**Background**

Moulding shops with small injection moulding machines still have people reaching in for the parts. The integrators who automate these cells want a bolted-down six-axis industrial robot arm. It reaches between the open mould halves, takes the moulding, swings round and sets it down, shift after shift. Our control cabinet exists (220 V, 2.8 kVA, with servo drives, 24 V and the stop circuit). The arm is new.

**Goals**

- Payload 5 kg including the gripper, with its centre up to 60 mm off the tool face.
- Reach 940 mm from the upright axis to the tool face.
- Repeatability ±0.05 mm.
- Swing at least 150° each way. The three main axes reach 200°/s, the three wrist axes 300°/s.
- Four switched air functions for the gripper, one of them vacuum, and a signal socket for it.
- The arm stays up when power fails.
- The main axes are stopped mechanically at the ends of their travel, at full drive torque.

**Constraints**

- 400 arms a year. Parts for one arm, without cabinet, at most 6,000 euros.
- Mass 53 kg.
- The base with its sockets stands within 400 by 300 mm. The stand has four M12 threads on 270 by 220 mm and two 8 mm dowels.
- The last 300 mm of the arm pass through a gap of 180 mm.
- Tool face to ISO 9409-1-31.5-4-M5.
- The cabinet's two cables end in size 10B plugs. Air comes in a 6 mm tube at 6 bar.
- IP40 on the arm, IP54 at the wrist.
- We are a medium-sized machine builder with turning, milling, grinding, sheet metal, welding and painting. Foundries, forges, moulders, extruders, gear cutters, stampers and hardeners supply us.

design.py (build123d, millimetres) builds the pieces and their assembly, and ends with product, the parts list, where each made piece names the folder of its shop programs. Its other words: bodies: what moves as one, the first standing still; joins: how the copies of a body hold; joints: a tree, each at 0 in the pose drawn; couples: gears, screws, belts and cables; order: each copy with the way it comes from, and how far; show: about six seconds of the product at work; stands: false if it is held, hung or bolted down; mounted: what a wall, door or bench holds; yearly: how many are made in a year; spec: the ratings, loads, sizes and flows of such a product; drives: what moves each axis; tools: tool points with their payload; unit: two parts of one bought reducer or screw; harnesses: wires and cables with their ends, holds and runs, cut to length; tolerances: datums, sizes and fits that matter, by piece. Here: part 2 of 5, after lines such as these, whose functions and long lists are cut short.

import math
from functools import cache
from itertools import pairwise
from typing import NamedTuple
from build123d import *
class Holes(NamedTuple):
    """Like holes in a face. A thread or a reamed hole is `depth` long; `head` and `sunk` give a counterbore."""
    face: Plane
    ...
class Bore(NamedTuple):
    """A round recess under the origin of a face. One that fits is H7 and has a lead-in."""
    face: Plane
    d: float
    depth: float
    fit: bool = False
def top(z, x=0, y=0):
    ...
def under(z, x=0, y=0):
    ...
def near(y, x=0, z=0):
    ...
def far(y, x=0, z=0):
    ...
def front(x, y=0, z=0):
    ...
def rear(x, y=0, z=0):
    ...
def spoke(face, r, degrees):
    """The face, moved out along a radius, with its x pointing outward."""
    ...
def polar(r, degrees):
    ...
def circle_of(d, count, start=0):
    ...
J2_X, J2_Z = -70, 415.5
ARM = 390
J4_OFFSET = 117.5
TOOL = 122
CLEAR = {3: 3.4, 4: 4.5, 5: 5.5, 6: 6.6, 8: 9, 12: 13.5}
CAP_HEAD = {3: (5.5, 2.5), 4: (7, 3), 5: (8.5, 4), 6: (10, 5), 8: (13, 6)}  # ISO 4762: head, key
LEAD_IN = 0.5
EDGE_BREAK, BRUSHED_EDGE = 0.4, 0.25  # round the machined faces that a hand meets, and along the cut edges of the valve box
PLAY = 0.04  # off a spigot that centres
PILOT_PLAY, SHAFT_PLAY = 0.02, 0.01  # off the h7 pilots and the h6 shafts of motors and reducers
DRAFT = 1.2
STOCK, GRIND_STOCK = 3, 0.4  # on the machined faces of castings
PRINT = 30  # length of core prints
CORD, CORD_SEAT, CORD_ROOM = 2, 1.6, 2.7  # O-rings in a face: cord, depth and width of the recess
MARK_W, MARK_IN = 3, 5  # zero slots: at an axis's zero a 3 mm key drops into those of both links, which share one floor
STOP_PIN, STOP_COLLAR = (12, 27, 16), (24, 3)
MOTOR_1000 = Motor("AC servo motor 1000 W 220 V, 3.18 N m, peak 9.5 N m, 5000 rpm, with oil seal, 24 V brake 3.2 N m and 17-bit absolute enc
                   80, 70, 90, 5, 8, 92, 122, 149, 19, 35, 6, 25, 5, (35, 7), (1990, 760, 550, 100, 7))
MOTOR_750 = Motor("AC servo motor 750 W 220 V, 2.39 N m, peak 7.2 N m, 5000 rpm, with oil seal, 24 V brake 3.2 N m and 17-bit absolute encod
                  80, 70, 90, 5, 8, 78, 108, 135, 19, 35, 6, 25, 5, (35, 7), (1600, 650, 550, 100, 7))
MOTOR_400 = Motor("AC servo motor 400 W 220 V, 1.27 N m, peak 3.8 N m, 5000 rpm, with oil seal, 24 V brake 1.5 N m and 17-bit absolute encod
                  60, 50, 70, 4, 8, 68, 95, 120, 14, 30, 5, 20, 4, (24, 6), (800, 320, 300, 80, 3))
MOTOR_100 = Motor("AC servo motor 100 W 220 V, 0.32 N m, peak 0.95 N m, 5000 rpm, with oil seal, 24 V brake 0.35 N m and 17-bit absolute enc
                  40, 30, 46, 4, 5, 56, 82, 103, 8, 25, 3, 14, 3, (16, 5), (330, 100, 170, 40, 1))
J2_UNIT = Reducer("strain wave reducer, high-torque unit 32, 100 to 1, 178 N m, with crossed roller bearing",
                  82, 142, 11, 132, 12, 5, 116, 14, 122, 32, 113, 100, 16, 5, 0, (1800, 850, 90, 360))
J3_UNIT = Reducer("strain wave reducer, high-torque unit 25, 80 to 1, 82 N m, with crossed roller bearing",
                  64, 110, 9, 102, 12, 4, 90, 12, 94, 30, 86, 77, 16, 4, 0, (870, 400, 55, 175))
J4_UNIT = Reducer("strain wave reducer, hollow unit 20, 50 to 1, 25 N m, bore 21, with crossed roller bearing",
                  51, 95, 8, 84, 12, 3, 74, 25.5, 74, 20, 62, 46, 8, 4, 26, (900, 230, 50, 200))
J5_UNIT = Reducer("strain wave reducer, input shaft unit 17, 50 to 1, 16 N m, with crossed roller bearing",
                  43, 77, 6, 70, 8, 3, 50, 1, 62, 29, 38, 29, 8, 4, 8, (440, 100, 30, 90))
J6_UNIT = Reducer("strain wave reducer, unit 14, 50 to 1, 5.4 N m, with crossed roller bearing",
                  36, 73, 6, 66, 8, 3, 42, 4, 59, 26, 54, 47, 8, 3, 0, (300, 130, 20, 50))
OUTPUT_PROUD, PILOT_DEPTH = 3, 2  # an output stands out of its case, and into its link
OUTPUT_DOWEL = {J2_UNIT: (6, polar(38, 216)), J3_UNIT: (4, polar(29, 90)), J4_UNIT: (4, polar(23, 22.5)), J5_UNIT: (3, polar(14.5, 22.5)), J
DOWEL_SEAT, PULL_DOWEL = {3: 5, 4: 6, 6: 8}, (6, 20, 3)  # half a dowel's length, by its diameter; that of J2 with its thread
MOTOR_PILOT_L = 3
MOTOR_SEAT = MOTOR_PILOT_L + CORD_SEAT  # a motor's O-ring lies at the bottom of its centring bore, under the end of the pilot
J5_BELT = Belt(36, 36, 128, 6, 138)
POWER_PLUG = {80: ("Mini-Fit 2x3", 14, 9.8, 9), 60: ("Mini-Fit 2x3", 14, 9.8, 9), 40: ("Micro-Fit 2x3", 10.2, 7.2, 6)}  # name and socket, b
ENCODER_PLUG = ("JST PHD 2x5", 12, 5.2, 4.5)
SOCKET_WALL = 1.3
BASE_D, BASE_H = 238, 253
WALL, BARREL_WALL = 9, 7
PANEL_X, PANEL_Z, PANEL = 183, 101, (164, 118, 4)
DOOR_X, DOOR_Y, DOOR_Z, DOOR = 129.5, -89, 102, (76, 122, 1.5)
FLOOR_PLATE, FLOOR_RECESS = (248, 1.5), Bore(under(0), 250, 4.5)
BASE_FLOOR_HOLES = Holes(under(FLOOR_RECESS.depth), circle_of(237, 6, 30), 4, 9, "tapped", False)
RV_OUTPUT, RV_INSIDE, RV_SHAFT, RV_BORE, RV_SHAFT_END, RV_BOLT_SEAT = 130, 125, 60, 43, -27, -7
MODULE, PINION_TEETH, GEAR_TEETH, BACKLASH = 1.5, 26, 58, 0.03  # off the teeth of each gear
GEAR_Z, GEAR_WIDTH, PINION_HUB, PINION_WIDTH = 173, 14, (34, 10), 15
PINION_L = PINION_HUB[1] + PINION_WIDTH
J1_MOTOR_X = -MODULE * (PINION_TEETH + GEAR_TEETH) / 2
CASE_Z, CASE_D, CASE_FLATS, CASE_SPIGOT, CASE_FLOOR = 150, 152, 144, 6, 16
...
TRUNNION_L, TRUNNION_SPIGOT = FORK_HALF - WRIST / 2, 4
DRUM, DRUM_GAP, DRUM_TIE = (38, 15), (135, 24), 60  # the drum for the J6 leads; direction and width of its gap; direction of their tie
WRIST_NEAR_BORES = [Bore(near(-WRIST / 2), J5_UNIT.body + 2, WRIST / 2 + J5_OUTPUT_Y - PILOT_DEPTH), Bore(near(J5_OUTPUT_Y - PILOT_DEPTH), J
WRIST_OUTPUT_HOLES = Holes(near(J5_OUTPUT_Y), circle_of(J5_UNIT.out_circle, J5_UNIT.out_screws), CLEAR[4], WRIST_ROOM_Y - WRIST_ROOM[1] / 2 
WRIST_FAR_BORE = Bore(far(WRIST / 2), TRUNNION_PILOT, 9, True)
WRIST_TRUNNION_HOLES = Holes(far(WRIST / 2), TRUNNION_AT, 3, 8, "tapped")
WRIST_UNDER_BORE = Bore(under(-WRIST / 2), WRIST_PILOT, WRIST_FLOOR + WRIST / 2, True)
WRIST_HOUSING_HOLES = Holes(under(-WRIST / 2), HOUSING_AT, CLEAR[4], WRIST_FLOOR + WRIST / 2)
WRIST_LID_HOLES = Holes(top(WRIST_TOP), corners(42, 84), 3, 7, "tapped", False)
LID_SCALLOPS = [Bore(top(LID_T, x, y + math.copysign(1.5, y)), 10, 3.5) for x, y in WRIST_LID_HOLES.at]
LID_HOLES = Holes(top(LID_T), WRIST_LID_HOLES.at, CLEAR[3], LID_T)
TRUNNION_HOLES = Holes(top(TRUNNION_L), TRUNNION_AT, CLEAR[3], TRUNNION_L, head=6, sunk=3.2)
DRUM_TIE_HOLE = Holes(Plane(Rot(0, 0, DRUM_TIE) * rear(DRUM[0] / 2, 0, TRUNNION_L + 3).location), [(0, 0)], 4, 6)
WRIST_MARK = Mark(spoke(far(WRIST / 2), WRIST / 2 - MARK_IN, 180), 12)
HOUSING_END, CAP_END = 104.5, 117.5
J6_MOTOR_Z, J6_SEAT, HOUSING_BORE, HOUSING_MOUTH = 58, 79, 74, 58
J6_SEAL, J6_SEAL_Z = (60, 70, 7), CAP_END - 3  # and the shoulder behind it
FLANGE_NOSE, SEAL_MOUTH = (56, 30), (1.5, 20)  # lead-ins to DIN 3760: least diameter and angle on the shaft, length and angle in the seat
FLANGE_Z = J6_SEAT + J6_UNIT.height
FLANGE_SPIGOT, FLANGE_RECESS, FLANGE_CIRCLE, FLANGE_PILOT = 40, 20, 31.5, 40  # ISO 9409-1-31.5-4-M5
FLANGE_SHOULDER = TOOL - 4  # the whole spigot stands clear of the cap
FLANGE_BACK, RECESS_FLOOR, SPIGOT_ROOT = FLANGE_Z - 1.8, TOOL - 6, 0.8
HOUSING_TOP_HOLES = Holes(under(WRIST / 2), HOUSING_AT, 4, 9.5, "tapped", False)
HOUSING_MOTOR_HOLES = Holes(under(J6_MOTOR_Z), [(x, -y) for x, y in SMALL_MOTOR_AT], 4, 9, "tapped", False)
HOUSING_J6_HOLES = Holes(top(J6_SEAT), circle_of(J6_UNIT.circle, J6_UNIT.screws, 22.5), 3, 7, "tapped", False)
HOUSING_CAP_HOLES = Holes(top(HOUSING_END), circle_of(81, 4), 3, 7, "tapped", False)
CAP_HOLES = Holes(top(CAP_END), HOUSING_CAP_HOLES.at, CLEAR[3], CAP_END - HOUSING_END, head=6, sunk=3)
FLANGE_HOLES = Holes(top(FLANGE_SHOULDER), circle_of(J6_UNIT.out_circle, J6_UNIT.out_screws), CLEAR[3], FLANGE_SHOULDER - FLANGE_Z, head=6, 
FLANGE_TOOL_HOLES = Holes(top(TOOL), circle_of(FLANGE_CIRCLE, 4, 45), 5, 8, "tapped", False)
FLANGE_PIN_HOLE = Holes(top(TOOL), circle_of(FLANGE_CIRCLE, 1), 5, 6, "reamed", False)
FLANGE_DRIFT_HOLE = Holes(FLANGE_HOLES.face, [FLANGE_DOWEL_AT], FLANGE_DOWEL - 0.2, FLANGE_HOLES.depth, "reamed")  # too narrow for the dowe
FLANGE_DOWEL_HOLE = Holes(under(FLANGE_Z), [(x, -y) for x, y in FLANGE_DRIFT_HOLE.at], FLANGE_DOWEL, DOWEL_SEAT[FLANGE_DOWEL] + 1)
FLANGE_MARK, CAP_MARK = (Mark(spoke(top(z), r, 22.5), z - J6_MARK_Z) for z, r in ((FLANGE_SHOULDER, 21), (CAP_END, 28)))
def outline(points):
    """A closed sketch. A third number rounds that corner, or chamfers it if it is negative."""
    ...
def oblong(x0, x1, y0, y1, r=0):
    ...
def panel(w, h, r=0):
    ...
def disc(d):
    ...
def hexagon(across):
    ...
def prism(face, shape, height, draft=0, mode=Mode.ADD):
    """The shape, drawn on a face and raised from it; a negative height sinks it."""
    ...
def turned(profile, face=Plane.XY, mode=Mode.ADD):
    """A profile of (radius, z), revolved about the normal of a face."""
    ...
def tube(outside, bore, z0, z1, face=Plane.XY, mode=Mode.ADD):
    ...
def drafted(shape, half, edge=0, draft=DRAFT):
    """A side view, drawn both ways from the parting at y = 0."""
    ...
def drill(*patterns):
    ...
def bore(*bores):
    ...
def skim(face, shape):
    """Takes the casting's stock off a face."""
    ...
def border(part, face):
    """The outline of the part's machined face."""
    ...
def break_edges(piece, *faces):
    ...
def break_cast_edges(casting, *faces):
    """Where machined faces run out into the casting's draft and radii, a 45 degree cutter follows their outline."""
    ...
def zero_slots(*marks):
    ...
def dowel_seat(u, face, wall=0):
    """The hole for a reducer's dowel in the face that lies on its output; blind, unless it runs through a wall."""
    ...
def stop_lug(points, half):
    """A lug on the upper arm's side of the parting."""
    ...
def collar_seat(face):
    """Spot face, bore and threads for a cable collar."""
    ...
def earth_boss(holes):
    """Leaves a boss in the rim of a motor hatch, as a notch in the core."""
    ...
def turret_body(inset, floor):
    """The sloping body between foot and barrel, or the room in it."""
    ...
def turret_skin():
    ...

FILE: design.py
@cache
def turret_core():
    r, barrel = BASE_D / 2 - WALL - 1, BARREL_D / 2 - WALL + 1
    seat, hatch, end, back = J2_UNIT.pilot / 2 - STOCK, TURRET_HATCH / 2, JOINT_Y + PRINT, JOINT_Y - TURRET_SEAT_T
    with BuildPart() as core:
        add(turret_body(WALL, TURRET_FLOOR))
        fillet(core.faces().sort_by(Axis.Z)[0].edges(), 3)
        turned([(0, -end), (hatch - 1, -end), (hatch, -JOINT_Y), (hatch, -45), (barrel, -39), (barrel, back, 4), (seat, back), (seat, JOINT_Y), (seat - 1, end), (0, end)], near(0, J2_X, SHOULDER_Z))
        tube(BARREL_D - 6, 2 * seat + 0.2, back, JOINT_Y, near(0, J2_X, SHOULDER_Z), Mode.SUBTRACT)
        tube(BARREL_D - 2, 2 * hatch + 0.2, 45, JOINT_Y, far(0, J2_X, SHOULDER_Z), Mode.SUBTRACT)
        earth_boss(TURRET_EARTH_HOLE)
        hub, throat = RV_OUTPUT / 2 + 6, TURRET_THROAT / 2
        turned([(0, -PRINT - 8), (r, -PRINT), (r, 9, 4), (hub, 9, 4), (hub, -STOCK), (throat, -STOCK), (throat, TURRET_FLOOR + 5), (0, TURRET_FLOOR + 5)])
    return core.part


def make_turret():
    with BuildPart() as turret:
        add(turret_skin())
        add(turret_core(), mode=Mode.SUBTRACT)
        skim(under(0), panel(300, 300))
        skim(TURRET_J2_BORE.face, disc(BARREL_D + 10))
        skim(TURRET_COVER_HOLES.face, disc(BARREL_D + 10))
        collar_bores, collar_holes = collar_seat(TURRET_COLLAR)
        bore(TURRET_UNDER_BORE, TURRET_J2_BORE, *collar_bores, TURRET_HAND_HOLE, OUTLET_SEAT)
        drill(TURRET_RV_HOLES, TURRET_DOWEL_HOLE, TURRET_J2_HOLES, TURRET_COVER_HOLES, TURRET_EARTH_HOLE, collar_holes, TURRET_PORT_HOLE, OUTLET_WAY, OUTLET_HOLE)
        zero_slots(*TURRET_MARKS)
    return turret.part


# Upper arm

def arm_outline():
    with BuildSketch() as sketch:
        Circle(HUB_D / 2)
        with Locations((0, ARM / 2)):
            SlotCenterToCenter(ARM, ARM_W, rotation=90)
        fillet(sketch.vertices().filter_by_position(Axis.Y, 20, 80), 30)
    return sketch.face()


def arm_bores(unit):
    """The steps in the back of a hub: over the reducer's flange and its body, and the pilot for its output."""
    z, output = ARM_HUBS[unit], -JOINT_Y - unit.height
    heads = -JOINT_Y - unit.thick - unit.screw - 2
    return [Bore(far(ARM_BACK, 0, z), unit.flange + 3, ARM_BACK - heads), Bore(far(heads, 0, z), unit.body + 3, heads - output - PILOT_DEPTH),
            Bore(far(output + PILOT_DEPTH, 0, z), unit.output, PILOT_DEPTH, True)]


def ring_seat(unit):
    return Bore(near(RING_SEAT - STOCK, 0, ARM_HUBS[unit]), RING[unit][0] + 1, STOCK)


def ring_holes(unit):
    return Holes(near(RING_SEAT, 0, ARM_HUBS[unit]), circle_of(unit.out_circle, unit.out_screws), CLEAR[unit.out_screw], -RING_SEAT - JOINT_Y - unit.height)


def arm_dowel_hole(unit):
    """That of J2 runs through, so that its dowel can be drawn through the ring."""
    return dowel_seat(unit, far(-JOINT_Y - unit.height, 0, ARM_HUBS[unit]), ring_holes(unit).depth if unit is J2_UNIT else 0)


@cache
def arm_skin():
    parting = ARM_BACK + STOCK
    with BuildPart() as arm:
        prism(near(parting), arm_outline(), parting - ARM_FACE, DRAFT)
        w, floor, depth = GROOVE
        prism(top(0), outline([(-w / 2, ARM_FACE), (w / 2, ARM_FACE), (floor / 2, ARM_FACE + depth, 8), (-floor / 2, ARM_FACE + depth, 8)]), ARM, mode=Mode.SUBTRACT)
        for unit, z in ARM_HUBS.items():
            sunk = ARM_FACE - RING_SEAT + 2
            turned([(0, 0), (RECESS[unit] / 2, 0), (RING[unit][0] / 2 + 2, sunk, 1.5), (0, sunk)], near(ARM_FACE, 0, z), Mode.SUBTRACT)
        face = arm.faces().sort_by(Axis.Y)[0]
        fillet(face.inner_wires()[0].edges(), 2.5)
        fillet(arm.faces().sort_by(Axis.Y)[0].outer_wire().edges(), 4)
        prism(ARM_EARTH_HOLE.face.offset(-STOCK), disc(EARTH_BOSS), 2 * STOCK, 5)
    return arm.part


def arm_cells():
    inside = ARM_W / 2 - ARM_WALL
    with BuildSketch() as cells:
        add(oblong(-inside, inside, 0, ARM))
        with Locations((0, STRAP_Z)):
            Rectangle(ARM_W, ARM_RIB, mode=Mode.SUBTRACT)
        for unit, z in ARM_HUBS.items():
            with Locations((0, z)):
                Circle(CELL_END[unit], mode=Mode.SUBTRACT)
        fillet(cells.vertices(), CELL_CORNER)
    return cells.faces()


@cache
def arm_core():
    parting, (w, floor, depth) = ARM_BACK + STOCK, GROOVE
    with BuildPart() as core:
        prism(near(parting), oblong(-HUB_D / 2 - 15, HUB_D / 2 + 15, 7 - HUB_D / 2, ARM + HUB_D / 2, 10), -PRINT, 5)
        for unit, z in ARM_HUBS.items():
            wide, narrow, _ = arm_bores(unit)
            a, b = wide.d / 2 - 2, narrow.d / 2 - 2
            turned([(0, 0), (a, 0), (a - 1, -wide.depth, 3), (b, -wide.depth), (b - 1, -wide.depth - narrow.depth - 1, 3), (0, -wide.depth - narrow.depth - 1)], far(parting, 0, z))
        with BuildPart() as cells:
            for cell in arm_cells():
                prism(near(ARM_BACK - ARM_WALL), cell, ARM_BACK - ARM_FACE - 2 * ARM_WALL, DRAFT)
            fillet(cells.faces().filter_by(Axis.Y).edges(), 3)
            spine = ARM_FACE + depth + ARM_WALL
            prism(top(0), outline([(-w / 2 - 8, ARM_FACE), (w / 2 + 8, ARM_FACE), (floor / 2 + 3, spine, 12), (-floor / 2 - 3, spine, 12)]), ARM, mode=Mode.SUBTRACT)
            for hole in ARM_STOP_HOLES:
                prism(hole.face, oblong(-45, 14, -14, 14, 12), -27, 2, Mode.SUBTRACT)
        for hole in ARM_CORE_HOLES:
            prism(hole.face.offset(STOCK), disc(hole.d - 2 * STOCK), -STOCK - hole.depth, DRAFT)
    return core.part


@cache
def faced_arm():
    with BuildPart() as arm:
        add(arm_skin())
        add(arm_core(), mode=Mode.SUBTRACT)
        skim(far(ARM_BACK), panel(200, 1000))
    return arm.part


def make_upper_arm():
    with BuildPart() as arm:
        add(faced_arm())
        break_edges(arm, far(ARM_BACK))
        for unit in ARM_HUBS:
            bore(*arm_bores(unit), ring_seat(unit))
            drill(ring_holes(unit), arm_dowel_hole(unit))
        bore(*ARM_CORE_HOLES, ARM_EARTH_SEAT)
        drill(ARM_STRAP_HOLES, ARM_EARTH_HOLE, *ARM_STOP_HOLES)
        zero_slots(*ARM_MARKS)
    return arm.part


# Elbow housing

def elbow_outline(r, back, roof, corner):
    with BuildSketch() as sketch:
        Circle(r)
        step = [(r, ELBOW_STEP[0], 10), (back, ELBOW_STEP[1], 8)] if back > r else []
        add(outline([(-r, 0), (r, 0), *step, (max(back, r), roof, corner), (-r, roof, corner)]))
    return sketch.face()


@cache
def elbow_skin():
    with BuildPart() as skin:
        add(drafted(elbow_outline(ELBOW_R, ELBOW_REAR + STOCK + 1, ELBOW_TOP + STOCK + 1, 6), ELBOW_HALF, 4))
        add(drafted(disc(J3_COVER[0] + 3), JOINT_Y + STOCK))
        prism(ELBOW_COLLAR, disc(COLLAR_D + 0.6), STOCK, 5)
        (ledge, ledge_z), (reach, low, tip, root), wall = J3_LEDGE, J3_LUG, ELBOW_R - 7
        stop_lug([(wall, ledge_z), (ledge, ledge_z, 3), (ledge, REAR_SEAT_Z + 1, 3), (wall, REAR_SEAT_Z + 1)], ELBOW_HALF)
        stop_lug([(-wall, low), (-wall, root), (-reach, tip, 3), (-reach, low, 3)], ELBOW_HALF)
        nose, foot = NOSE_D / 2, ELBOW_R + NOSE_X
        turned([(0, -20), (nose + NOSE_BLEND, -20), (nose + NOSE_BLEND, foot - 2.5), (nose, foot + 1.5, 8), (nose, STOCK - 1), (0, STOCK + 2)], ELBOW_J4_BORE.face)
    return skin.part


@cache
def elbow_core():
    seat, hatch, end = J3_UNIT.pilot / 2 - STOCK, ELBOW_HATCH / 2, JOINT_Y + PRINT
    with BuildPart() as core:
        add(drafted(elbow_outline(ELBOW_R - ELBOW_WALL - 1, 0, ELBOW_TOP - ELBOW_WALL, 7), ELBOW_HALF - ELBOW_WALL, 4))
        for face in (near(0), far(0)):
            turned([(0, 45), (ELBOW_R - 5, 45), (ELBOW_R + 3, 53), (0, 53)], face, Mode.SUBTRACT)
        turned([(0, -end), (hatch - 1, -end), (hatch, -JOINT_Y), (hatch, 0), (seat, 0), (seat, JOINT_Y), (seat - 1, end), (0, end)], near(0))
        earth_boss(ELBOW_EARTH_HOLE)
        earth_boss(ELBOW_SCREEN_HOLE)
        turned([(0, -30), (J4_UNIT.pilot / 2 - STOCK, -30), (J4_UNIT.pilot / 2 - STOCK, PRINT), (0, PRINT + 3)], ELBOW_J4_BORE.face)
        add(drafted(oblong(30, ELBOW_REAR + PRINT, J4_OFFSET - ELBOW_WINDOW / 2, J4_OFFSET + ELBOW_WINDOW / 2), ELBOW_WINDOW / 2, 7))
    return core.part


@cache
def faced_elbow():
    with BuildPart() as elbow:
        add(elbow_skin())
        add(elbow_core(), mode=Mode.SUBTRACT)
        for face in ELBOW_SEATS:
            skim(face, panel(200, 200))
        skim(rear(ELBOW_REAR), oblong(-100, 100, REAR_SEAT_Z, 200))
    return elbow.part


def make_elbow_housing():
    with BuildPart() as elbow:
        add(faced_elbow())
        chamfer([edge for edge in border(elbow, ELBOW_REAR_HOLES.face).edges() if abs(edge.center().Y) > ELBOW_WINDOW / 2], EDGE_BREAK)
        break_cast_edges(faced_elbow(), *ELBOW_SEATS)
        collar_bores, collar_holes = collar_seat(ELBOW_COLLAR)
        bore(ELBOW_J3_BORE, ELBOW_J4_BORE, ELBOW_RISER, ELBOW_BELT_HOLE, *collar_bores)
        drill(ELBOW_J3_HOLES, ELBOW_COVER_HOLES, ELBOW_J4_HOLES, ELBOW_REAR_HOLES, ELBOW_TOP_HOLES, ELBOW_RELIEF_HOLES, ELBOW_EARTH_HOLE, ELBOW_SCREEN_HOLE, ELBOW_BELT_PLATE_HOLES, collar_holes)
        zero_slots(*ELBOW_MARKS)
    return elbow.part


# Forearm

def fork_outline(height, length, corner=2):
    with BuildSketch() as sketch:
        Circle(height / 2)
        add(outline([(0, -height / 2), (length, -height / 2, corner), (length, height / 2, corner), (0, height / 2)]))
    return sketch.face()


@cache
def fork_skin():
    with BuildPart() as skin:
        add(drafted(fork_outline(FORK_H + 2.5, FORK_L + STOCK + 1, 5), FORK_HALF + STOCK))
        pocket = oblong(CROTCH + 5, FORK_ROOM[1] + 4, -FORK_H / 2 + FORK_WALL, FORK_H / 2 - FORK_WALL, 8)
        with BuildPart(mode=Mode.SUBTRACT) as recess:
            prism(near(-FORK_HALF - STOCK), pocket, -(FORK_HALF + STOCK + PLATE_SEAT - 2), 3)
            fillet(recess.faces().sort_by(Axis.Y)[-1].edges(), 3)
    return skin.part


@cache
def fork_core():
    inside = FORK_H / 2 - FORK_WALL + 1
    with BuildPart() as core:
        add(drafted(oblong(-FORK_H / 2 - PRINT, CROTCH + 20, -FORK_H / 2 - PRINT, FORK_H / 2 + PRINT), CHEEK_Y))
        prism(top(-100), oblong(-150, CROTCH, -CHEEK_Y, CHEEK_Y, 10), 200, mode=Mode.INTERSECT)
        with BuildPart() as room:
            prism(far(FORK_WEB), oblong(*FORK_ROOM, -inside, inside, 9), FORK_HALF + PRINT - FORK_WEB, DRAFT)
            fillet(room.faces().sort_by(Axis.Y)[0].edges(), 3)
        prism(near(FORK_WEB + 1, J5_BELT.centres), oblong(-25, 34, -22.5, 22.5, 5), PRINT + 10, DRAFT)
        turned([(0, CROTCH - 5), (NECK_SPIGOT / 2 - STOCK, CROTCH - 5), (NECK_SPIGOT / 2 - STOCK, FORK_L + PRINT), (0, FORK_L + PRINT + 3)], rear(0))
        add(drafted(disc(J5_UNIT.body - STOCK), FORK_HALF + PRINT))
    return core.part


@cache
def faced_fork():
    with BuildPart() as fork:
        add(fork_skin())
        add(fork_core(), mode=Mode.SUBTRACT)
        for face in FORK_SEATS:
            skim(face, panel(500, 200))
    return fork.part

def make_fork():
    with BuildPart() as fork:
        add(faced_fork())
        break_cast_edges(faced_fork(), *FORK_SEATS)
        prism(near(PLATE_SEAT, J5_BELT.centres), panel(*FORK_PLATE_POCKET), 3, mode=Mode.SUBTRACT)
        bore(*FORK_NEAR_BORES, *FORK_FAR_BORES, FORK_NECK_BORE, FORK_SCREW_SEAT, FORK_CAP_BORE)
        drill(FORK_J5_HOLES, FORK_PLATE_HOLES, FORK_POST_HOLE, *FORK_COVER_HOLES, FORK_CLIP_HOLE, FORK_EARTH_HOLE, FORK_NECK_HOLES, FORK_DOWEL_HOLE)
        with BuildSketch(rear(-MARK_W / 2, sum(FORK_MARK_Y) / 2, FORK_MARK_Z + FORK_MARK_SAW / 2)):
            SlotCenterToCenter(FORK_MARK_Y[1] - FORK_MARK_Y[0], FORK_MARK_SAW)
        extrude(amount=MARK_W, mode=Mode.SUBTRACT)
    return fork.part


def neck_profile():
    """Outside and inside, each from the elbow's end to the fork's."""
    big, small, spigot, pilot = NOSE_D / 2, NECK_D / 2, (NECK_SPIGOT - PLAY) / 2, J4_UNIT.output / 2
    skirt, throat = J4_UNIT.flange / 2 + 1, (J4_TUBE[0] + 0.1) / 2
    return ([(big, NECK_GAP, -LEAD_IN), (big, NECK_STEP[0], 8), (small, NECK_STEP[1], 8), (small, NECK_L - 6, 8), (small + 2.5, NECK_L - 1), (small + 2.5, NECK_L), (spigot, NECK_L), (spigot, NECK_L + 4, -LEAD_IN)],
            [(skirt, NECK_GAP, -LEAD_IN), (skirt, NECK_SKIRT), (pilot, NECK_SKIRT, -LEAD_IN), (pilot, J4_UNIT.height), (throat, J4_UNIT.height), (throat, NECK_WEB, -LEAD_IN), (NECK_BORE / 2, NECK_WEB), (NECK_BORE / 2, NECK_L + 4, -1)])


def turned_piece(profile, *holes, marks=()):
    outside, inside = profile
    with BuildPart() as piece:
        turned(outside + inside[::-1])
        drill(*holes)
        zero_slots(*marks)
    return piece.part


NECK_J4_DOWEL_HOLE = dowel_seat(J4_UNIT, NECK_OUTPUT_HOLES.face, NECK_OUTPUT_HOLES.depth)


def make_neck():
    return turned_piece(neck_profile(), NECK_OUTPUT_HOLES, NECK_FORK_HOLES, NECK_TUBE_HOLES, NECK_DOWEL_HOLE, NECK_J4_DOWEL_HOLE, marks=[NECK_MARK])


# Wrist

def wrist_outline():
    return outline([(x * WRIST / 2, y * WRIST / 2, -WRIST_CHAMFER) for x, y in ((-1, -1), (1, -1), (1, 1), (-1, 1))])


WRIST_DOWEL_HOLE = dowel_seat(J5_UNIT, WRIST_OUTPUT_HOLES.face, WRIST_OUTPUT_HOLES.depth)


def make_wrist_body():
    with BuildPart() as wrist:
        prism(top(-WRIST / 2), wrist_outline(), WRIST / 2 + WRIST_TOP)
        break_edges(wrist, under(-WRIST / 2), top(WRIST_TOP))
        r, rise = WRIST_TAPER[0] / 2, WRIST_TAPER[1]
        turned([(r, 0), (r + rise, 0), (r + rise, rise)], top(-WRIST / 2), Mode.SUBTRACT)
        prism(top(WRIST_FLOOR, 0, WRIST_ROOM_Y), panel(*WRIST_ROOM), WRIST_TOP - WRIST_FLOOR, mode=Mode.SUBTRACT)
        bore(*WRIST_NEAR_BORES, WRIST_FAR_BORE, WRIST_UNDER_BORE)
        drill(WRIST_OUTPUT_HOLES, WRIST_DOWEL_HOLE, WRIST_TRUNNION_HOLES, WRIST_HOUSING_HOLES, WRIST_LID_HOLES)
        zero_slots(WRIST_MARK)
    return wrist.part


def make_wrist_lid():
    with BuildPart() as lid:
        prism(Plane.XY, wrist_outline(), LID_T)
        fillet(lid.faces().sort_by(Axis.Z)[-1].edges(), LID_EDGE)
        prism(Plane.XY, panel(*LID_RECESS), GASKET_GAP, mode=Mode.SUBTRACT)
        bore(*LID_SCALLOPS)
        drill(LID_HOLES)
    return lid.part


def housing_profile():
    r, z, spigot, motor = WRIST / 2, WRIST / 2, (WRIST_PILOT - PLAY) / 2, MOTOR_100.pilot / 2
    return ([(spigot, z - 3, -LEAD_IN), (spigot, z), (r, z, -LEAD_IN), (r, HOUSING_END, -0.8)],
            [(HOUSING_MOUTH / 2, z - 3, -LEAD_IN), (HOUSING_MOUTH / 2, J6_MOTOR_Z), (motor, J6_MOTOR_Z, -0.3), (motor, J6_MOTOR_Z + MOTOR_SEAT), (motor - CORD_ROOM, J6_MOTOR_Z + MOTOR_SEAT, -0.3),
             (motor - CORD_ROOM, J6_SEAT - 5), (J6_UNIT.pilot / 2, J6_SEAT - 5), (J6_UNIT.pilot / 2, J6_SEAT, -LEAD_IN), (HOUSING_BORE / 2, J6_SEAT), (HOUSING_BORE / 2, HOUSING_END, -LEAD_IN)])


def make_output_housing():
    return turned_piece(housing_profile(), HOUSING_TOP_HOLES, HOUSING_MOTOR_HOLES, HOUSING_J6_HOLES, HOUSING_CAP_HOLES)


def cap_profile():
    r, spigot, seat, lip = WRIST / 2, (HOUSING_BORE - PLAY) / 2, J6_SEAL[1] / 2, J6_SEAL[0] / 2 + 1
    mouth, angle = SEAL_MOUTH
    return ([(spigot, HOUSING_END - 3, -LEAD_IN), (spigot, HOUSING_END), (r, HOUSING_END, -0.8), (r, CAP_END, -1)],
            [(seat + mouth * math.tan(math.radians(angle)), HOUSING_END - 3), (seat, HOUSING_END - 3 + mouth), (seat, J6_SEAL_Z), (lip, J6_SEAL_Z), (lip, CAP_END, -LEAD_IN)])


def make_front_cap():
    return turned_piece(cap_profile(), CAP_HOLES, marks=[CAP_MARK])


def flange_profile(stock=0):
    """It goes nose first into the back of the lip seal, so that the lip meets neither an edge nor the zero slot."""
    land, (nose, angle), soft = J6_SEAL[0] / 2 + stock, FLANGE_NOSE, stock / 2  # the fits that stay soft move less in the quench
    pilot, spigot, recess = (FLANGE_PILOT - PLAY) / 2 + soft, FLANGE_SPIGOT / 2 + soft, FLANGE_RECESS / 2 - soft
    return ([(pilot, FLANGE_BACK, -LEAD_IN), (pilot, FLANGE_Z), (nose / 2, FLANGE_Z), (land, FLANGE_Z + (land - nose / 2) / math.tan(math.radians(angle))),
             (land, FLANGE_SHOULDER, -LEAD_IN - stock), (spigot, FLANGE_SHOULDER, SPIGOT_ROOT), (spigot, TOOL, -LEAD_IN)],
            [(0, FLANGE_BACK), (0, RECESS_FLOOR), (recess, RECESS_FLOOR), (recess, TOOL, -LEAD_IN)])


def make_tool_flange():
    return turned_piece(flange_profile(), FLANGE_HOLES, FLANGE_TOOL_HOLES, FLANGE_PIN_HOLE, FLANGE_DRIFT_HOLE, FLANGE_DOWEL_HOLE, marks=[FLANGE_MARK])


def trunnion_profile(stock=0):
    pilot, seat, shoulder = (TRUNNION_PILOT - TRUNNION_FLOAT) / 2, TRUNNION_SEAT[0] / 2 + stock, TRUNNION_SEAT[1]
    return ([(pilot, -TRUNNION_SPIGOT, -LEAD_IN), (pilot, 0), (seat, 0, -0.8 - stock), (seat, shoulder), (TRUNNION_FLANGE / 2, shoulder), (TRUNNION_FLANGE / 2, TRUNNION_L, -LEAD_IN),
             (DRUM[0] / 2, TRUNNION_L), (DRUM[0] / 2, TRUNNION_L + DRUM[1], 1.5)],
            [(TRUNNION_BORE / 2, -TRUNNION_SPIGOT, -LEAD_IN), (TRUNNION_BORE / 2, TRUNNION_L + DRUM[1], 1.5)])


DRUM_GAP_BORE = Bore(spoke(top(TRUNNION_L + DRUM[1]), DRUM[0] / 2, DRUM_GAP[0]), DRUM_GAP[1], DRUM[1] - 0.5)


def make_trunnion():
    with BuildPart() as trunnion:
        add(turned_piece(trunnion_profile(), TRUNNION_HOLES, DRUM_TIE_HOLE))
        bore(DRUM_GAP_BORE)
    return trunnion.part


# Moulded covers: the rim lies on z = 0

class Cover(NamedTuple):
    """The outline by its inset, depth, edge radius, screw, each screw's place with the way its scallop opens, and the height of its feet."""
    shape: object
    depth: float
    edge: float
    screw: int
    scallops: list
    feet: float = 0


def radial(points):
    return [(x, y, math.degrees(math.atan2(y, x))) for x, y in points]


FOREARM_COVER = Cover(lambda i: fork_outline(FORK_H - 2 * i, COVER_L - i), COVER_DEPTH, 7, 3,
                      [(x, y, 180 if x < 0 else math.copysign(90 if x < CROTCH else 45, y)) for x, y in COVER_AT], GASKET_GAP)
ELBOW_COVER = Cover(lambda i: panel(REAR_COVER[0] - 2 * i, REAR_COVER[0] - 2 * i, 6 - i), REAR_COVER[1], 14, 4, radial(ELBOW_REAR_HOLES.at))
J2_MOTOR_COVER = Cover(lambda i: disc(J2_COVER[0] - 2 * i), J2_COVER[1], 14, 4, radial(TURRET_COVER_HOLES.at))
J3_MOTOR_COVER = Cover(lambda i: disc(J3_COVER[0] - 2 * i), J3_COVER[1], 10, 4, radial(ELBOW_COVER_HOLES.at))


def cover_body(cover, inset):
    """The outside of a cover, or with its wall as inset the room in it."""
    r, seat = CAP_HEAD[cover.screw][0] / 2 + HEAD_ROOM + inset, 0 if inset else COVER_SEAT
    with BuildPart() as body:
        prism(Plane.XY, cover.shape(inset), cover.depth - inset, 2)
        fillet(body.faces().sort_by(Axis.Z)[-1].edges(), cover.edge - inset)
        with BuildPart(mode=Mode.SUBTRACT) as scallops:
            for x, y, way in cover.scallops:
                flare = 20 if way % 90 == 0 else 45
                apex = -r / math.sin(math.radians(flare))
                wedge = outline([(apex, 0, r), *[(apex + u, v, r) for u, v in (polar(40, -flare), polar(40, flare))]])
                prism(top(cover.depth + 1, x, y).rotated((0, 0, way)), Face(wedge.outer_wire().offset_2d((cover.depth + 1 - seat) * math.tan(math.radians(2)))), seat - cover.depth - 1, 2)
            if not inset:
                fillet([e for floor in scallops.faces().group_by(Axis.Z)[0] for e in floor.edges()], HEAD_ROOM)
        if inset:
            fillet([e for e in body.edges(Select.NEW) if e.center().Z > COVER_CORNER], COVER_CORNER)
    return body.part


def cover_holes(cover):
    return Holes(top(COVER_SEAT), [p[:2] for p in cover.scallops], CLEAR[cover.screw], COVER_SEAT + cover.feet)


def cover_feet(cover):
    return [Solid.make_cylinder(COVER_FOOT / 2, cover.feet, under(0, x, y)) for x, y, _ in cover.scallops if cover.feet]


def moulded_cover(cover):
    with BuildPart() as shell:
        add(cover_body(cover, 0))
        add(cover_body(cover, COVER_WALL), mode=Mode.SUBTRACT)
        for foot in cover_feet(cover):
            add(foot)
        drill(cover_holes(cover))
    return shell.part


def make_forearm_cover():
    return moulded_cover(FOREARM_COVER)


def make_elbow_cover():
    return moulded_cover(ELBOW_COVER)


def make_j2_motor_cover():
    return moulded_cover(J2_MOTOR_COVER)


def make_j3_motor_cover():
    return moulded_cover(J3_MOTOR_COVER)


# Sheet metal

class Leaf(NamedTuple):
    """A flat of sheet and its folds. Each fold is (from, to, angle, radius, leaf); the next leaf lies left of that edge."""
    shape: Face
    folds: tuple = ()


def fold_edge(a, b):
    """The middle of a fold's edge, with x along it, and its length."""
    return Pos((a[0] + b[0]) / 2, (a[1] + b[1]) / 2) * Rot(0, 0, math.degrees(math.atan2(b[1] - a[1], b[0] - a[0]))), math.dist(a, b)


def folded(edge, angle, radius, t):
    """Where the next leaf lies, and the axis of the bend."""
    centre = t + radius if angle > 0 else -radius
    hinge = edge * Pos(0, 0, centre)
    return hinge * Rot(angle, 0, 0) * Pos(0, 0, -centre), Axis(hinge.position, hinge.x_axis.direction * math.copysign(1, angle))


def sheet(leaf, place, t):
    prism(place, leaf.shape, t)
    for a, b, angle, radius, flange in leaf.folds:
        edge, length = fold_edge(a, b)
        beyond, axis = folded(place * edge, angle, radius, t)
        revolve(place * edge * (Plane.XZ * oblong(-length / 2, length / 2, 0, t)), axis, abs(angle))
        sheet(flange, beyond, t)


def mirrored(half):
    return outline(half + [(-x, *rest) for x, *rest in half[::-1]])


def valve_box_sheet():
    t, square = BOX_T, 2 * BOX_T
    slant = square * math.tan(math.radians(22.5))
    half = (BOX_REAR - BOX_FRONT) / 2
    x, y = half - square, VALVE_BOX_HALF - ROOF_CHAMFER - slant
    wall_x, wall_h = half - CORNER_CHAMFER - slant, VALVE_BOX_H - ROOF_CHAMFER - slant
    corner_w, slope_w, slope_x = CORNER_CHAMFER * math.sqrt(2) - slant - t, ROOF_CHAMFER * math.sqrt(2) - 2 * slant, half - t - SEAM
    edge = wall_h / 2 - t / 2
    corner = [Leaf(outline([(-s * edge, 0), (s * edge, 0), (s * (edge + 0.65 * corner_w), corner_w), (-s * edge, corner_w)])) for s in (1, -1)]
    wall = Leaf(oblong(-wall_x, wall_x, 0, wall_h), (((wall_x, wall_h), (wall_x, t), 45, t, corner[0]), ((-wall_x, t), (-wall_x, wall_h), 45, t, corner[1])))
    slope = Leaf(mirrored([(x, 0), (slope_x, t), (slope_x, slope_w - (slope_x - wall_x) * math.sqrt(2)), (wall_x, slope_w)]), (((-wall_x, slope_w), (wall_x, slope_w), 45, t, wall),))
    root, end_y = y - 2 * t, VALVE_BOX_HALF - CORNER_CHAMFER - SEAM
    end = Leaf(mirrored([(root, 0), (y + square, 0.5), (end_y, end_y - y - square + 0.5), (end_y, VALVE_BOX_H - square)]))
    roof = Leaf(panel(2 * x, 2 * y), (((-x, y), (x, y), 45, t, slope), ((x, -y), (-x, -y), 45, t, slope), ((x, root), (x, -root), 90, t, end), ((-x, -root), (-x, root), 90, t, end)))
    return roof, under(VALVE_BOX_H, BOX_FRONT + half).location, t


@cache
def folded_valve_box():
    with BuildPart() as box:
        sheet(*valve_box_sheet())
        for x, w in (AIR_TAB, SOCKET_TAB):
            prism(near(-VALVE_BOX_HALF, x), panel(w + 1.2, 2 * TAB_H + 1.2, 4.5), -BOX_T, mode=Mode.SUBTRACT)
        drill(Holes(front(BOX_FRONT), [(y, OUTLET_Z) for y in OUTLET_Y] + [(0, VACUUM_Z)], BULKHEAD[0] + 0.5, BOX_T),
              Holes(front(BOX_FRONT), [(0, z) for z in EJECTOR_Z], CLEAR[4], BOX_T),
              Holes(PLATE_LIP_HOLES.face.offset(BOX_T), PLATE_LIP_HOLES.at, CLEAR[5], BOX_T),
              Holes(top(VALVE_BOX_H), BOX_POST_AT, CLEAR[5], BOX_T))
    return box.part


def make_valve_box():
    with BuildPart() as box:
        add(folded_valve_box())
        cuts = box.faces().filter_by(GeomType.PLANE).filter_by(lambda f: 2 * f.area / f.outer_wire().length < BOX_T)
        chamfer(list(dict.fromkeys(e for cut in cuts for e in cut.edges().filter_by(GeomType.LINE) if e.length > 4 * BOX_T)), BRUSHED_EDGE)
    return box.part


def valve_plate_sheet():
    t, g = PLATE_T, PLATE_GAP
    x0, x1, rim = BOX_FRONT + BOX_T + g, BOX_REAR - BOX_T - g, VALVE_BOX_HALF - BOX_T - g
    corner = (2 - math.sqrt(2)) * (BOX_T + g) - CORNER_CHAMFER
    y0, y1 = TAB_Y + 2 * t, VALVE_BOX_HALF - BOX_T - 2 * t
    slits = lambda a, b, fold, root, edge: [(a - g, edge), (a - g, root), (a, root), (a, fold), (b, fold), (b, root), (b + g, root), (b + g, edge)]
    upright = lambda w, h: Leaf(mirrored([(w / 2, 0), (w / 2, h - 2 * t, 4)]))
    roots = [p for x, w in (AIR_TAB, SOCKET_TAB) for p in slits(x - w / 2, x + w / 2, y0, y0 + 1, -rim)]
    lip = slits(LIP_FRONT, LIP_REAR, y1, y1 - 1, rim)
    floor = outline([(x0, -rim, corner), *roots, (x1, -rim, corner), (x1, rim, corner), *lip[::-1], (x0, rim, corner)])
    tabs = [((x + w / 2, y0), (x - w / 2, y0), 90, t, upright(w, TAB_H)) for x, w in (AIR_TAB, SOCKET_TAB)]
    return Leaf(floor, (*tabs, ((LIP_FRONT, y1), (LIP_REAR, y1), 90, t, upright(LIP_REAR - LIP_FRONT, LIP_H)))), Location(), t


def make_valve_plate():
    with BuildPart() as plate:
        sheet(*valve_plate_sheet())
        drill(Holes(top(PLATE_T), ELBOW_TOP_HOLES.at, CLEAR[5], PLATE_T), Holes(top(PLATE_T), [RISER_AT], RISER_D + 4, PLATE_T),
              Holes(top(PLATE_T, *VALVE_BOARD_XY), VALVE_BOARD_AT, STUD[0], PLATE_T),
              Holes(near(TAB_Y), [(AIR_TAB[0], PORT_Z)], BULKHEAD[0] + 0.5, PLATE_T), Holes(near(TAB_Y), [(SOCKET_TAB[0], PORT_Z)], TOOL_SOCKET[1] + 0.5, PLATE_T),
              PLATE_POST_HOLES, PLATE_ISLAND_HOLES, PLATE_LIP_HOLES, PLATE_SOCKET_HOLES)
    return plate.part


def bracket_sheet():
    reach, leg, w, t = BRACKET
    side = [(-2 * t, w / 2), (14 - reach, w / 2), (14 - reach, w / 2 - 3, 1.5), (6 - reach, w / 2 - 3, 1.5), (6 - reach, w / 2), (-reach, w / 2, 3)]  # notched for a tie
    arm = outline(side + [(x, -y, *r) for x, y, *r in side[::-1]])
    return Leaf(arm, (((-2 * t, w / 2), (-2 * t, -w / 2), 90, t, Leaf(mirrored([(w / 2, 0), (w / 2, leg - 2 * t, 3)]))),)), Location(), t


def make_harness_bracket():
    with BuildPart() as bracket:
        sheet(*bracket_sheet())
        drill(BRACKET_HOLES, EARTH_HOLE)
    return bracket.part


def saddle_sheet():
    length, w, t = SADDLE
    r = SADDLE_D / 2
    foot, leg = length / 2 - r - 2 * t, r - 2 * t
    strip = lambda h, *fold: Leaf(oblong(-w / 2, w / 2, 0, h), (((-w / 2, h), (w / 2, h), *fold),))
    last = Leaf(mirrored([(w / 2, 0), (w / 2, foot, 2)]))
    first = Leaf(mirrored([(w / 2, 0, 2), (w / 2, foot)]), (((-w / 2, foot), (w / 2, foot), 90, t, strip(leg, -180, r, strip(leg, 90, t, last))),))
    return first, Pos(-length / 2, 0, 0) * Rot(0, 0, -90), t


def make_saddle():
    with BuildPart() as saddle:
        sheet(*saddle_sheet())
        drill(Holes(top(SADDLE[2]), SADDLE_AT, CLEAR[4], SADDLE[2]))
    return saddle.part


def support_sheet(reach, slope, sweep):
    """A foot under the collar's screws, and a notched tongue whose end turns away from the bundle."""
    w, t, (notch, tie) = SUPPORT_W / 2, SUPPORT_T, TIE_NOTCH
    root, rim, swept = -SLEEVE_D / 2 - 2 * t, COLLAR_D / 2, math.tan(math.radians(sweep))
    foot = mirrored([(w, root), (w, root - t / 2, 0.8), (w + t, root - t / 2, 0.8), (w + t, -7, 2), (rim - 1, -7, 3), (*polar(rim, -42), 10), (*polar(rim, -74), 10)])
    side = [(w, 0), (w, reach - tie / 2), (w - notch, reach - tie / 2, 1), (w - notch, reach + tie / 2, 1), (w, reach + tie / 2), (w, reach + tie)]
    left, right = ([(s * x + swept * y, y, *r) for x, y, *r in side] for s in (-1, 1))
    tongue = Leaf(outline(right + left[::-1]), ((left[-1], right[-1], 25, t, Leaf(mirrored([(w, 0), (w, 2 * t, 3)]))),))
    return Leaf(foot, (((-w, root), (w, root), 90 + slope, t, tongue),)), Location(), t


def cable_support(size):
    with BuildPart() as support:
        sheet(*support_sheet(*size))
        drill(Holes(top(SUPPORT_T), COLLAR_AT, CLEAR[4], SUPPORT_T))
    return support.part


def make_turret_support():
    return cable_support(TURRET_SUPPORT)


def make_elbow_support():
    return cable_support(ELBOW_SUPPORT)


def support_tie(reach, slope, sweep):
    """The middle of the bundle at the tie; it runs along y."""
    (a, b, angle, radius, _), = support_sheet(reach, slope, sweep)[0].folds
    return folded(fold_edge(a, b)[0], angle, radius, SUPPORT_T)[0] * Pos(reach * math.tan(math.radians(sweep)), reach, -SLEEVE_D / 2) * Rot(0, 0, -sweep)


STRAP_HOLES = Holes(top(STRAP[2]), SADDLE_AT, 4, STRAP[2], "tapped")


def make_strap():
    with BuildPart() as strap:
        prism(Plane.XY, panel(*STRAP[:2], 3), STRAP[2])
        drill(Holes(top(STRAP[2]), STRAP_AT, CLEAR[4], STRAP[2]), STRAP_HOLES)
    return strap.part


def make_connector_plate():
    t = PANEL[2]
    with BuildPart() as plate:
        prism(Plane.XY, panel(*PANEL[:2], 4), t)
        for side in (-1, 1):
            prism(top(0, side * SOCKET_Y), panel(*SOCKET_CUT, 2), t, mode=Mode.SUBTRACT)
        drill(Holes(top(t), BASE_PANEL_HOLES.at, CLEAR[5], t), Holes(top(t), [(0, INLET_Z)], BULKHEAD[0] + 0.5, t),
              Holes(top(t, 0, BRACKET_Z), BRACKET_AT, CLEAR[4], t), PANEL_SOCKET_HOLES)
    return plate.part


def make_side_plate():
    with BuildPart() as plate:
        prism(Plane.XY, panel(*DOOR[:2], 4), DOOR[2])
        drill(Holes(top(DOOR[2]), BASE_DOOR_HOLES.at, CLEAR[4], DOOR[2]), Holes(top(DOOR[2]), STUD_AT, STUD[0], DOOR[2]))
    return plate.part


def make_inspection_plate():
    w, h, t = BELT_PLATE
    with BuildPart() as plate:
        prism(Plane.XY, panel(w, h, 20), t)
        drill(Holes(top(t), ELBOW_BELT_PLATE_HOLES.at, CLEAR[4], t))
    return plate.part


def make_floor_plate():
    d, t = FLOOR_PLATE
    with BuildPart() as plate:
        prism(Plane.XY, disc(d), t)
        drill(Holes(top(t), BASE_FLOOR_HOLES.at, CLEAR[4], t))
    return plate.part


def clamp_ring(unit, *more):
    with BuildPart() as ring:
        tube(*RING[unit], 0, RING_T)
        drill(ring_holes(unit)._replace(face=top(RING_T), depth=RING_T), *more)
    return ring.part


def make_shoulder_ring():
    return clamp_ring(J2_UNIT, Holes(top(RING_T), [OUTPUT_DOWEL[J2_UNIT][1]], PULL_DOWEL[0] + 1, RING_T))


def make_elbow_ring():
    return clamp_ring(J3_UNIT)

def make_j4_motor_plate():
    with BuildPart() as plate:
        with BuildSketch():
            Circle(J4_PLATE_D / 2)
            with Locations(J4_MOTOR_AT):
                RectangleRounded(MOTOR_100.frame + 1, MOTOR_100.frame + 1, 4)
                Circle(MOTOR_100.pilot / 2 + 0.15, mode=Mode.SUBTRACT)
            Circle(J4_PLATE_BORE / 2, mode=Mode.SUBTRACT)
            with Locations(*J4_POST_AT):
                SlotCenterToCenter(2 * TENSION, CLEAR[4], rotation=J4_MOTOR_ANGLE, mode=Mode.SUBTRACT)
        extrude(amount=MOTOR_PLATE_T)
        drill(J4_PLATE_HOLES, Holes(top(MOTOR_PLATE_T, 0, J4_BRACKET_Y), BRACKET_AT, CLEAR[4], MOTOR_PLATE_T))
    return plate.part


J5_PLATE_HOLES = Holes(top(MOTOR_PLATE_T).rotated((0, 0, -90)), SMALL_MOTOR_AT, 4, MOTOR_PLATE_T, "tapped")


def make_j5_motor_plate():
    with BuildPart() as plate:
        with BuildSketch():
            RectangleRounded(*J5_PLATE, 6)
            Circle(MOTOR_100.pilot / 2 + 0.15, mode=Mode.SUBTRACT)
            with Locations(*J5_PLATE_AT):
                SlotCenterToCenter(2 * TENSION, CLEAR[4], mode=Mode.SUBTRACT)
        extrude(amount=MOTOR_PLATE_T)
        drill(J5_PLATE_HOLES)
    return plate.part


def make_gasket():
    with BuildPart() as gasket:
        with BuildSketch():
            add(fork_outline(FORK_H, COVER_L))
            with BuildSketch(mode=Mode.SUBTRACT):
                add(fork_outline(FORK_H - 2 * GASKET_W, COVER_L - GASKET_W))
                with Locations(*COVER_AT):
                    Circle(COVER_FOOT / 2 + 4, mode=Mode.SUBTRACT)
            for x, y, way in FOREARM_COVER.scallops:
                with Locations(Pos(x, y) * Rot(0, 0, way) * Pos(COVER_FOOT, 0)):
                    SlotCenterToCenter(2 * COVER_FOOT, COVER_FOOT, mode=Mode.SUBTRACT)
        extrude(amount=GASKET_T)
    return gasket.part


def make_lid_gasket():
    w, h, r = LID_RECESS
    with BuildPart() as gasket:
        with BuildSketch():
            RectangleRounded(w - 0.4, h - 0.4, r - 0.2)
            RectangleRounded(w - 2 * LID_GASKET_W, h - 2 * LID_GASKET_W, r - LID_GASKET_W, mode=Mode.SUBTRACT)
        extrude(amount=GASKET_T)
    return gasket.part


# J1 gearing, adapters, tubes, collars and stop pins

def teeth(count):
    """The outline of a 20 degree involute spur gear, with a tooth on +x."""
    pitch = MODULE * count / 2
    base, tip, root = pitch * math.cos(math.radians(20)), pitch + MODULE, pitch - 1.25 * MODULE
    involute = lambda r: math.tan(math.acos(min(base / r, 1))) - math.acos(min(base / r, 1))
    half = lambda r: math.degrees((math.pi * MODULE / 2 - BACKLASH) / (2 * pitch) + involute(pitch) - involute(r))
    with BuildSketch() as gear:
        with BuildLine():
            for a in (360 * k / count for k in range(count)):
                for side in (-1, 1):
                    ThreePointArc(*[polar(r, a + side * half(r)) for r in (root, pitch, tip)])
                ThreePointArc(polar(tip, a - half(tip)), polar(tip, a), polar(tip, a + half(tip)))
                ThreePointArc(polar(root, a + half(root)), polar(root, a + 180 / count), polar(root, a + 360 / count - half(root)))
        make_face()
    return gear.face()


def keyway(motor):
    """Width of a hub's keyway, and its floor from the axis (DIN 6885)."""
    return motor.key, motor.shaft / 2 + 0.4 * motor.key + 0.3


def gear_profile():
    tip, seat = MODULE * (GEAR_TEETH + 2) / 2, GEAR_WIDTH - PILOT_DEPTH
    return [(tip, 0), (tip, GEAR_WIDTH)], [(RV_BORE / 2, 0, -LEAD_IN), (RV_BORE / 2, seat), (RV_SHAFT / 2, seat), (RV_SHAFT / 2, GEAR_WIDTH, -LEAD_IN)]


def pinion_profile():
    tip, (hub, hub_l), r = MODULE * (PINION_TEETH + 2) / 2, PINION_HUB, MOTOR_750.shaft / 2
    return [(hub / 2, 0, -LEAD_IN), (hub / 2, hub_l), (tip, hub_l), (tip, PINION_L)], [(r, 0, -LEAD_IN), (r, PINION_L - PINION_END), (0, PINION_L - PINION_END), (0, PINION_L)]


def make_centre_gear():
    with BuildPart() as gear:
        prism(Plane.XY, teeth(GEAR_TEETH), GEAR_WIDTH)
        bore(Bore(top(GEAR_WIDTH), RV_SHAFT, PILOT_DEPTH, True), Bore(under(0), RV_BORE, GEAR_WIDTH, True))
        drill(GEAR_HOLES)
    return gear.part


def make_pinion():
    (hub, hub_l), (w, floor) = PINION_HUB, keyway(MOTOR_750)
    with BuildPart() as pinion:
        turned([(0, 0), (hub / 2, 0, -LEAD_IN), (hub / 2, hub_l), (0, hub_l)])
        prism(top(hub_l), teeth(PINION_TEETH), PINION_WIDTH)
        bore(Bore(under(0), MOTOR_750.shaft, PINION_L - PINION_END, True), KEYWAY_RUN_OUT)
        prism(Plane.XY, oblong(0, floor, -w / 2, w / 2), PINION_L - PINION_END, mode=Mode.SUBTRACT)
        drill(PINION_SET_HOLE, PINION_END_HOLE)
    return pinion.part


def gear_case_outline():
    pad = MOTOR_750.frame / 2
    with BuildSketch() as sketch:
        Circle(CASE_D / 2)
        add(oblong(J1_MOTOR_X - pad, 0, -pad, pad, 14))
        fillet(sketch.vertices().group_by(Axis.X)[2], 12)
        Rectangle(2 * CASE_D, CASE_FLATS, mode=Mode.INTERSECT)
    return sketch.face()


def make_gear_case():
    with BuildPart() as case:
        prism(Plane.XY, gear_case_outline(), CASE_H)
        tube(2 * CASE_D, CASE_RIM[0], CASE_H - CASE_RIM[1], CASE_H, mode=Mode.SUBTRACT)
        turned([(0, 0), ((RV_INSIDE - PLAY) / 2, 0), ((RV_INSIDE - PLAY) / 2, CASE_SPIGOT, -LEAD_IN), (0, CASE_SPIGOT)], top(CASE_H))
        bore(*CASE_TOP_BORES, *CASE_UNDER_BORES)
        drill(CASE_HOLES, CASE_MOTOR_HOLES, CASE_GREASE_HOLE)
    return case.part


def adapter_profile(unit, motor):
    t, r, spigot, pilot = ADAPTER[unit][0], unit.pilot / 2 - 0.5, (unit.spline - PLAY) / 2, motor.pilot / 2
    return ([(r, 0, -1), (r, t, -LEAD_IN), (spigot, t), (spigot, t + ADAPTER_SPIGOT, -LEAD_IN)],
            [(pilot, 0, -0.3), (pilot, MOTOR_SEAT), (pilot - CORD_ROOM, MOTOR_SEAT, -0.3), (pilot - CORD_ROOM, t + ADAPTER_SPIGOT, -LEAD_IN)])


def adapter_holes(unit, motor):
    t, screw, at = ADAPTER[unit]
    return Holes(under(0), [(x, -y) for x, y in at], CLEAR[screw], t), Holes(under(0), circle_of(motor.circle, 4, 45), motor.screw, t - 4.5, "tapped", False)


def make_j2_adapter():
    return turned_piece(adapter_profile(J2_UNIT, MOTOR_1000), *adapter_holes(J2_UNIT, MOTOR_1000), TURRET_POST_HOLE)


def make_j3_adapter():
    return turned_piece(adapter_profile(J3_UNIT, MOTOR_400), *adapter_holes(J3_UNIT, MOTOR_400))


def cable_tube_profile(outside, inside, length, flange, t):
    return [(outside / 2, -length, -0.6), (outside / 2, 0), (flange / 2, 0), (flange / 2, t, -LEAD_IN)], [(inside / 2, -length, -LEAD_IN), (inside / 2, t, -1)]


def j1_tube_profile(stock=0):
    """One ground diameter is its pilot in the reducer and the land of the lip seal."""
    (outside, inside, length, flange, t), (nose, angle) = J1_TUBE, J1_TUBE_NOSE
    r = (outside - PLAY) / 2 + stock
    return ([(nose / 2, -length), (r, (r - nose / 2) / math.tan(math.radians(angle)) - length), (r, 0), (flange / 2, 0), (flange / 2, t, -LEAD_IN)],
            [(inside / 2, -length, -0.3), (inside / 2, t, -LEAD_IN)])


def make_j1_cable_tube():
    return turned_piece(j1_tube_profile(), J1_TUBE_HOLES)


def j1_liner_profile():
    (outside, inside, length, flange, t), (seat, seat_l) = J1_LINER, LINER_SEAT
    return ([(outside / 2, -length, -LEAD_IN), (outside / 2, -seat_l - 1), (seat / 2, -seat_l), (seat / 2, 0), (flange / 2, 0), (flange / 2, t, 1.5)],
            [(inside / 2, -length, 1), (inside / 2, t, 3.5)])


def make_j1_tube_liner():
    return turned_piece(j1_liner_profile())


def make_j4_cable_tube():
    return turned_piece(cable_tube_profile(*J4_TUBE), J4_TUBE_HOLES)


def collar_profile():
    spigot, length, (_, seat, lip, t) = COLLAR_SPIGOT[0] / 2 - 0.15, COLLAR_SPIGOT[1], COLLAR_BUSH
    return ([(spigot, -length, -LEAD_IN), (spigot, 0), (COLLAR_D / 2, 0), (COLLAR_D / 2, COLLAR_H, -1)],
            [(seat / 2, -length), (seat / 2, COLLAR_H - t, -LEAD_IN), (lip / 2 + 0.25, COLLAR_H - t), (lip / 2 + 0.25, COLLAR_H)])


COLLAR_HOLES = Holes(top(COLLAR_H), COLLAR_AT, CLEAR[4], COLLAR_H)


def make_collar():
    return turned_piece(collar_profile(), COLLAR_HOLES)


def stop_pin_profile():
    (d, height, stud), (across, collar) = STOP_PIN, STOP_COLLAR
    return [(d / 2, -stud, -1.2), (d / 2, 0), (across / 2 + 1.5, 0), (across / 2 + 1.5, collar), (d / 2, collar, 1.5), (d / 2, height, -1)]


def make_stop_pin():
    _, height, stud = STOP_PIN
    with BuildPart() as pin:
        turned([(0, -stud), *stop_pin_profile(), (0, height)])
        prism(top(-stud), hexagon(STOP_COLLAR[0]), stud + height, mode=Mode.INTERSECT)
    return pin.part


def bare_board(size, at, *more):
    with BuildPart() as board:
        prism(Plane.XY, panel(*size, BOARD_CORNER), BOARD_T)
        drill(Holes(top(BOARD_T), at, BOARD_HOLE, BOARD_T), *more)
    return board.part


def make_battery_board():
    return bare_board(BATTERY_BOARD, STUD_AT, CELL_PEG_HOLES)


def make_valve_board():
    return bare_board(VALVE_BOARD, VALVE_BOARD_AT)


# Bought motors: the flange lies on z = 0, the shaft points to +z, the sockets sit on +y

def motor_section(m):
    r, notch = m.frame / 2, m.circle / 2 * math.sqrt(0.5) - CAP_HEAD[m.screw][0] / 2 - 0.6
    quarter = [(r, notch), (notch, notch, 3.5), (notch, r)]
    return outline([(x * c - y * s, x * s + y * c, *rest) for c, s in ((1, 0), (0, 1), (-1, 0), (0, -1)) for x, y, *rest in quarter])


def make_stator(m):
    pilot = (m.pilot - PILOT_PLAY) / 2
    with BuildPart() as stator:
        prism(Plane.XY, panel(m.frame, m.frame, m.frame / 10), -m.flange)
        prism(top(-m.flange), motor_section(m), m.flange - m.stator)
        turned([(0, 0), (pilot, 0), (pilot, MOTOR_PILOT_L, -0.3), (0, MOTOR_PILOT_L)])
        tube(m.shaft + 0.6, 0, -m.stator, MOTOR_PILOT_L, mode=Mode.SUBTRACT)
        bore(Bore(top(MOTOR_PILOT_L), *m.seal))
        tube(0.55 * m.frame + 1, 0, 3 - m.stator, -m.flange - 5, mode=Mode.SUBTRACT)
        drill(Holes(top(0), circle_of(m.circle, 4, 45), CLEAR[m.screw], m.flange))
    return stator.part


def key_place(m, end):
    """Where the key lies in a shaft that ends at z = end."""
    return (Plane.YZ.offset(m.shaft / 2 - 0.6 * m.key)).location * Pos(0, end - 2 - m.key_length / 2)


def make_key(m):
    with BuildPart() as key:
        with BuildSketch():
            SlotOverall(m.key_length, m.key, rotation=90)
        extrude(amount=m.key)
    return key.part


def shaft_end_hole(m):
    return Holes(top(m.shaft_length), [(0, 0)], m.end_screw, 2.5 * m.end_screw, "tapped")


def make_rotor(m):
    r = (m.shaft - SHAFT_PLAY) / 2
    with BuildPart() as rotor:
        turned([(0, -m.brake - 8), (r, -m.brake - 8), (r, m.shaft_length, -LEAD_IN), (0, m.shaft_length)])
        tube(0.55 * m.frame, 0, 3.3 - m.stator, -m.flange - 5.3)  # magnets
        tube(0.6 * m.frame, 0, -m.stator - 7, -m.stator - 4)  # brake disc
        tube(0.5 * m.frame, 0, -m.brake - 8, -m.brake - 6)  # code disc
        add(key_place(m, m.shaft_length) * make_key(m), mode=Mode.SUBTRACT)
        drill(shaft_end_hole(m))
    return rotor.part


def make_brake(m):
    with BuildPart() as brake:
        prism(top(-m.stator), motor_section(m), m.stator - m.brake)
        tube(m.shaft + 0.6, 0, -m.brake, -m.stator, mode=Mode.SUBTRACT)
        tube(0.6 * m.frame + 1, 0, -m.stator - 7.3, -m.stator - 3.7, mode=Mode.SUBTRACT)
    return brake.part


def motor_sockets(m):
    """The mouths of the power and the encoder socket. They look toward the flange, but on the smallest motor toward the cover behind it."""
    _, w, h, deep = POWER_PLUG[m.frame]
    face, z = (under, -m.brake - 3) if m is MOTOR_100 else (top, deep + 4 - m.length)
    return [face(z, x, m.frame / 2 + SOCKET_WALL + h / 2) for x in (-ENCODER_PLUG[1] / 2 - SOCKET_WALL, w / 2 + SOCKET_WALL)]


def make_encoder(m):
    (_, w, h, depth), mouths = POWER_PLUG[m.frame], motor_sockets(m)
    left, half = -w / 2 - SOCKET_WALL, h / 2 + SOCKET_WALL
    right = left + w + ENCODER_PLUG[1] + 4 * SOCKET_WALL
    with BuildPart() as encoder:
        prism(top(-m.brake), motor_section(m), m.brake - m.length)
        prism(mouths[0], oblong(left, right, -half, half), -depth - 2)
        chamfer(encoder.edges().filter_by(Axis.Z).group_by(Axis.Y)[-1], SOCKET_WALL)
        tube(0.5 * m.frame + 2, 0, -m.brake - 9, -m.brake, mode=Mode.SUBTRACT)
        for mouth, (_, across, high, deep) in zip(mouths, (POWER_PLUG[m.frame], ENCODER_PLUG)):
            prism(mouth, panel(across, high), -deep, mode=Mode.SUBTRACT)
    return encoder.part


# Bought strain wave units

def output_holes(u):
    return Holes(top(u.height), circle_of(u.out_circle, u.out_screws), u.out_screw, 2 * u.out_screw + 2, "tapped")


def back_holes(u):
    screw, at = ADAPTER[u][1:] if u in ADAPTER else (J4_POST[0], J4_POST_AT)
    return Holes(under(-u.depth), [(x, -y) for x, y in at], screw, 10, "tapped")


def dowel_hole(face, d, at):
    return Holes(face, [at], d, DOWEL_SEAT[d])


def output_dowel_hole(u):
    return dowel_hole(top(u.height), *OUTPUT_DOWEL[u])


def race(u, gap):
    """The crossed roller race on the output's rim, from its back to its face."""
    r, back = (u.output - PILOT_PLAY) / 2 + gap, u.height - output_holes(u).depth - 1
    return [(r, back - gap), (r, back + 1), (r + 1.2, back + 2.2), (r, back + 3.4)]


def cam_band(u):
    """Radius and ends of the wave generator's bearing."""
    return u.spline / 2 - 1.1, 4 - u.depth, 4 - u.depth + u.spline / 8
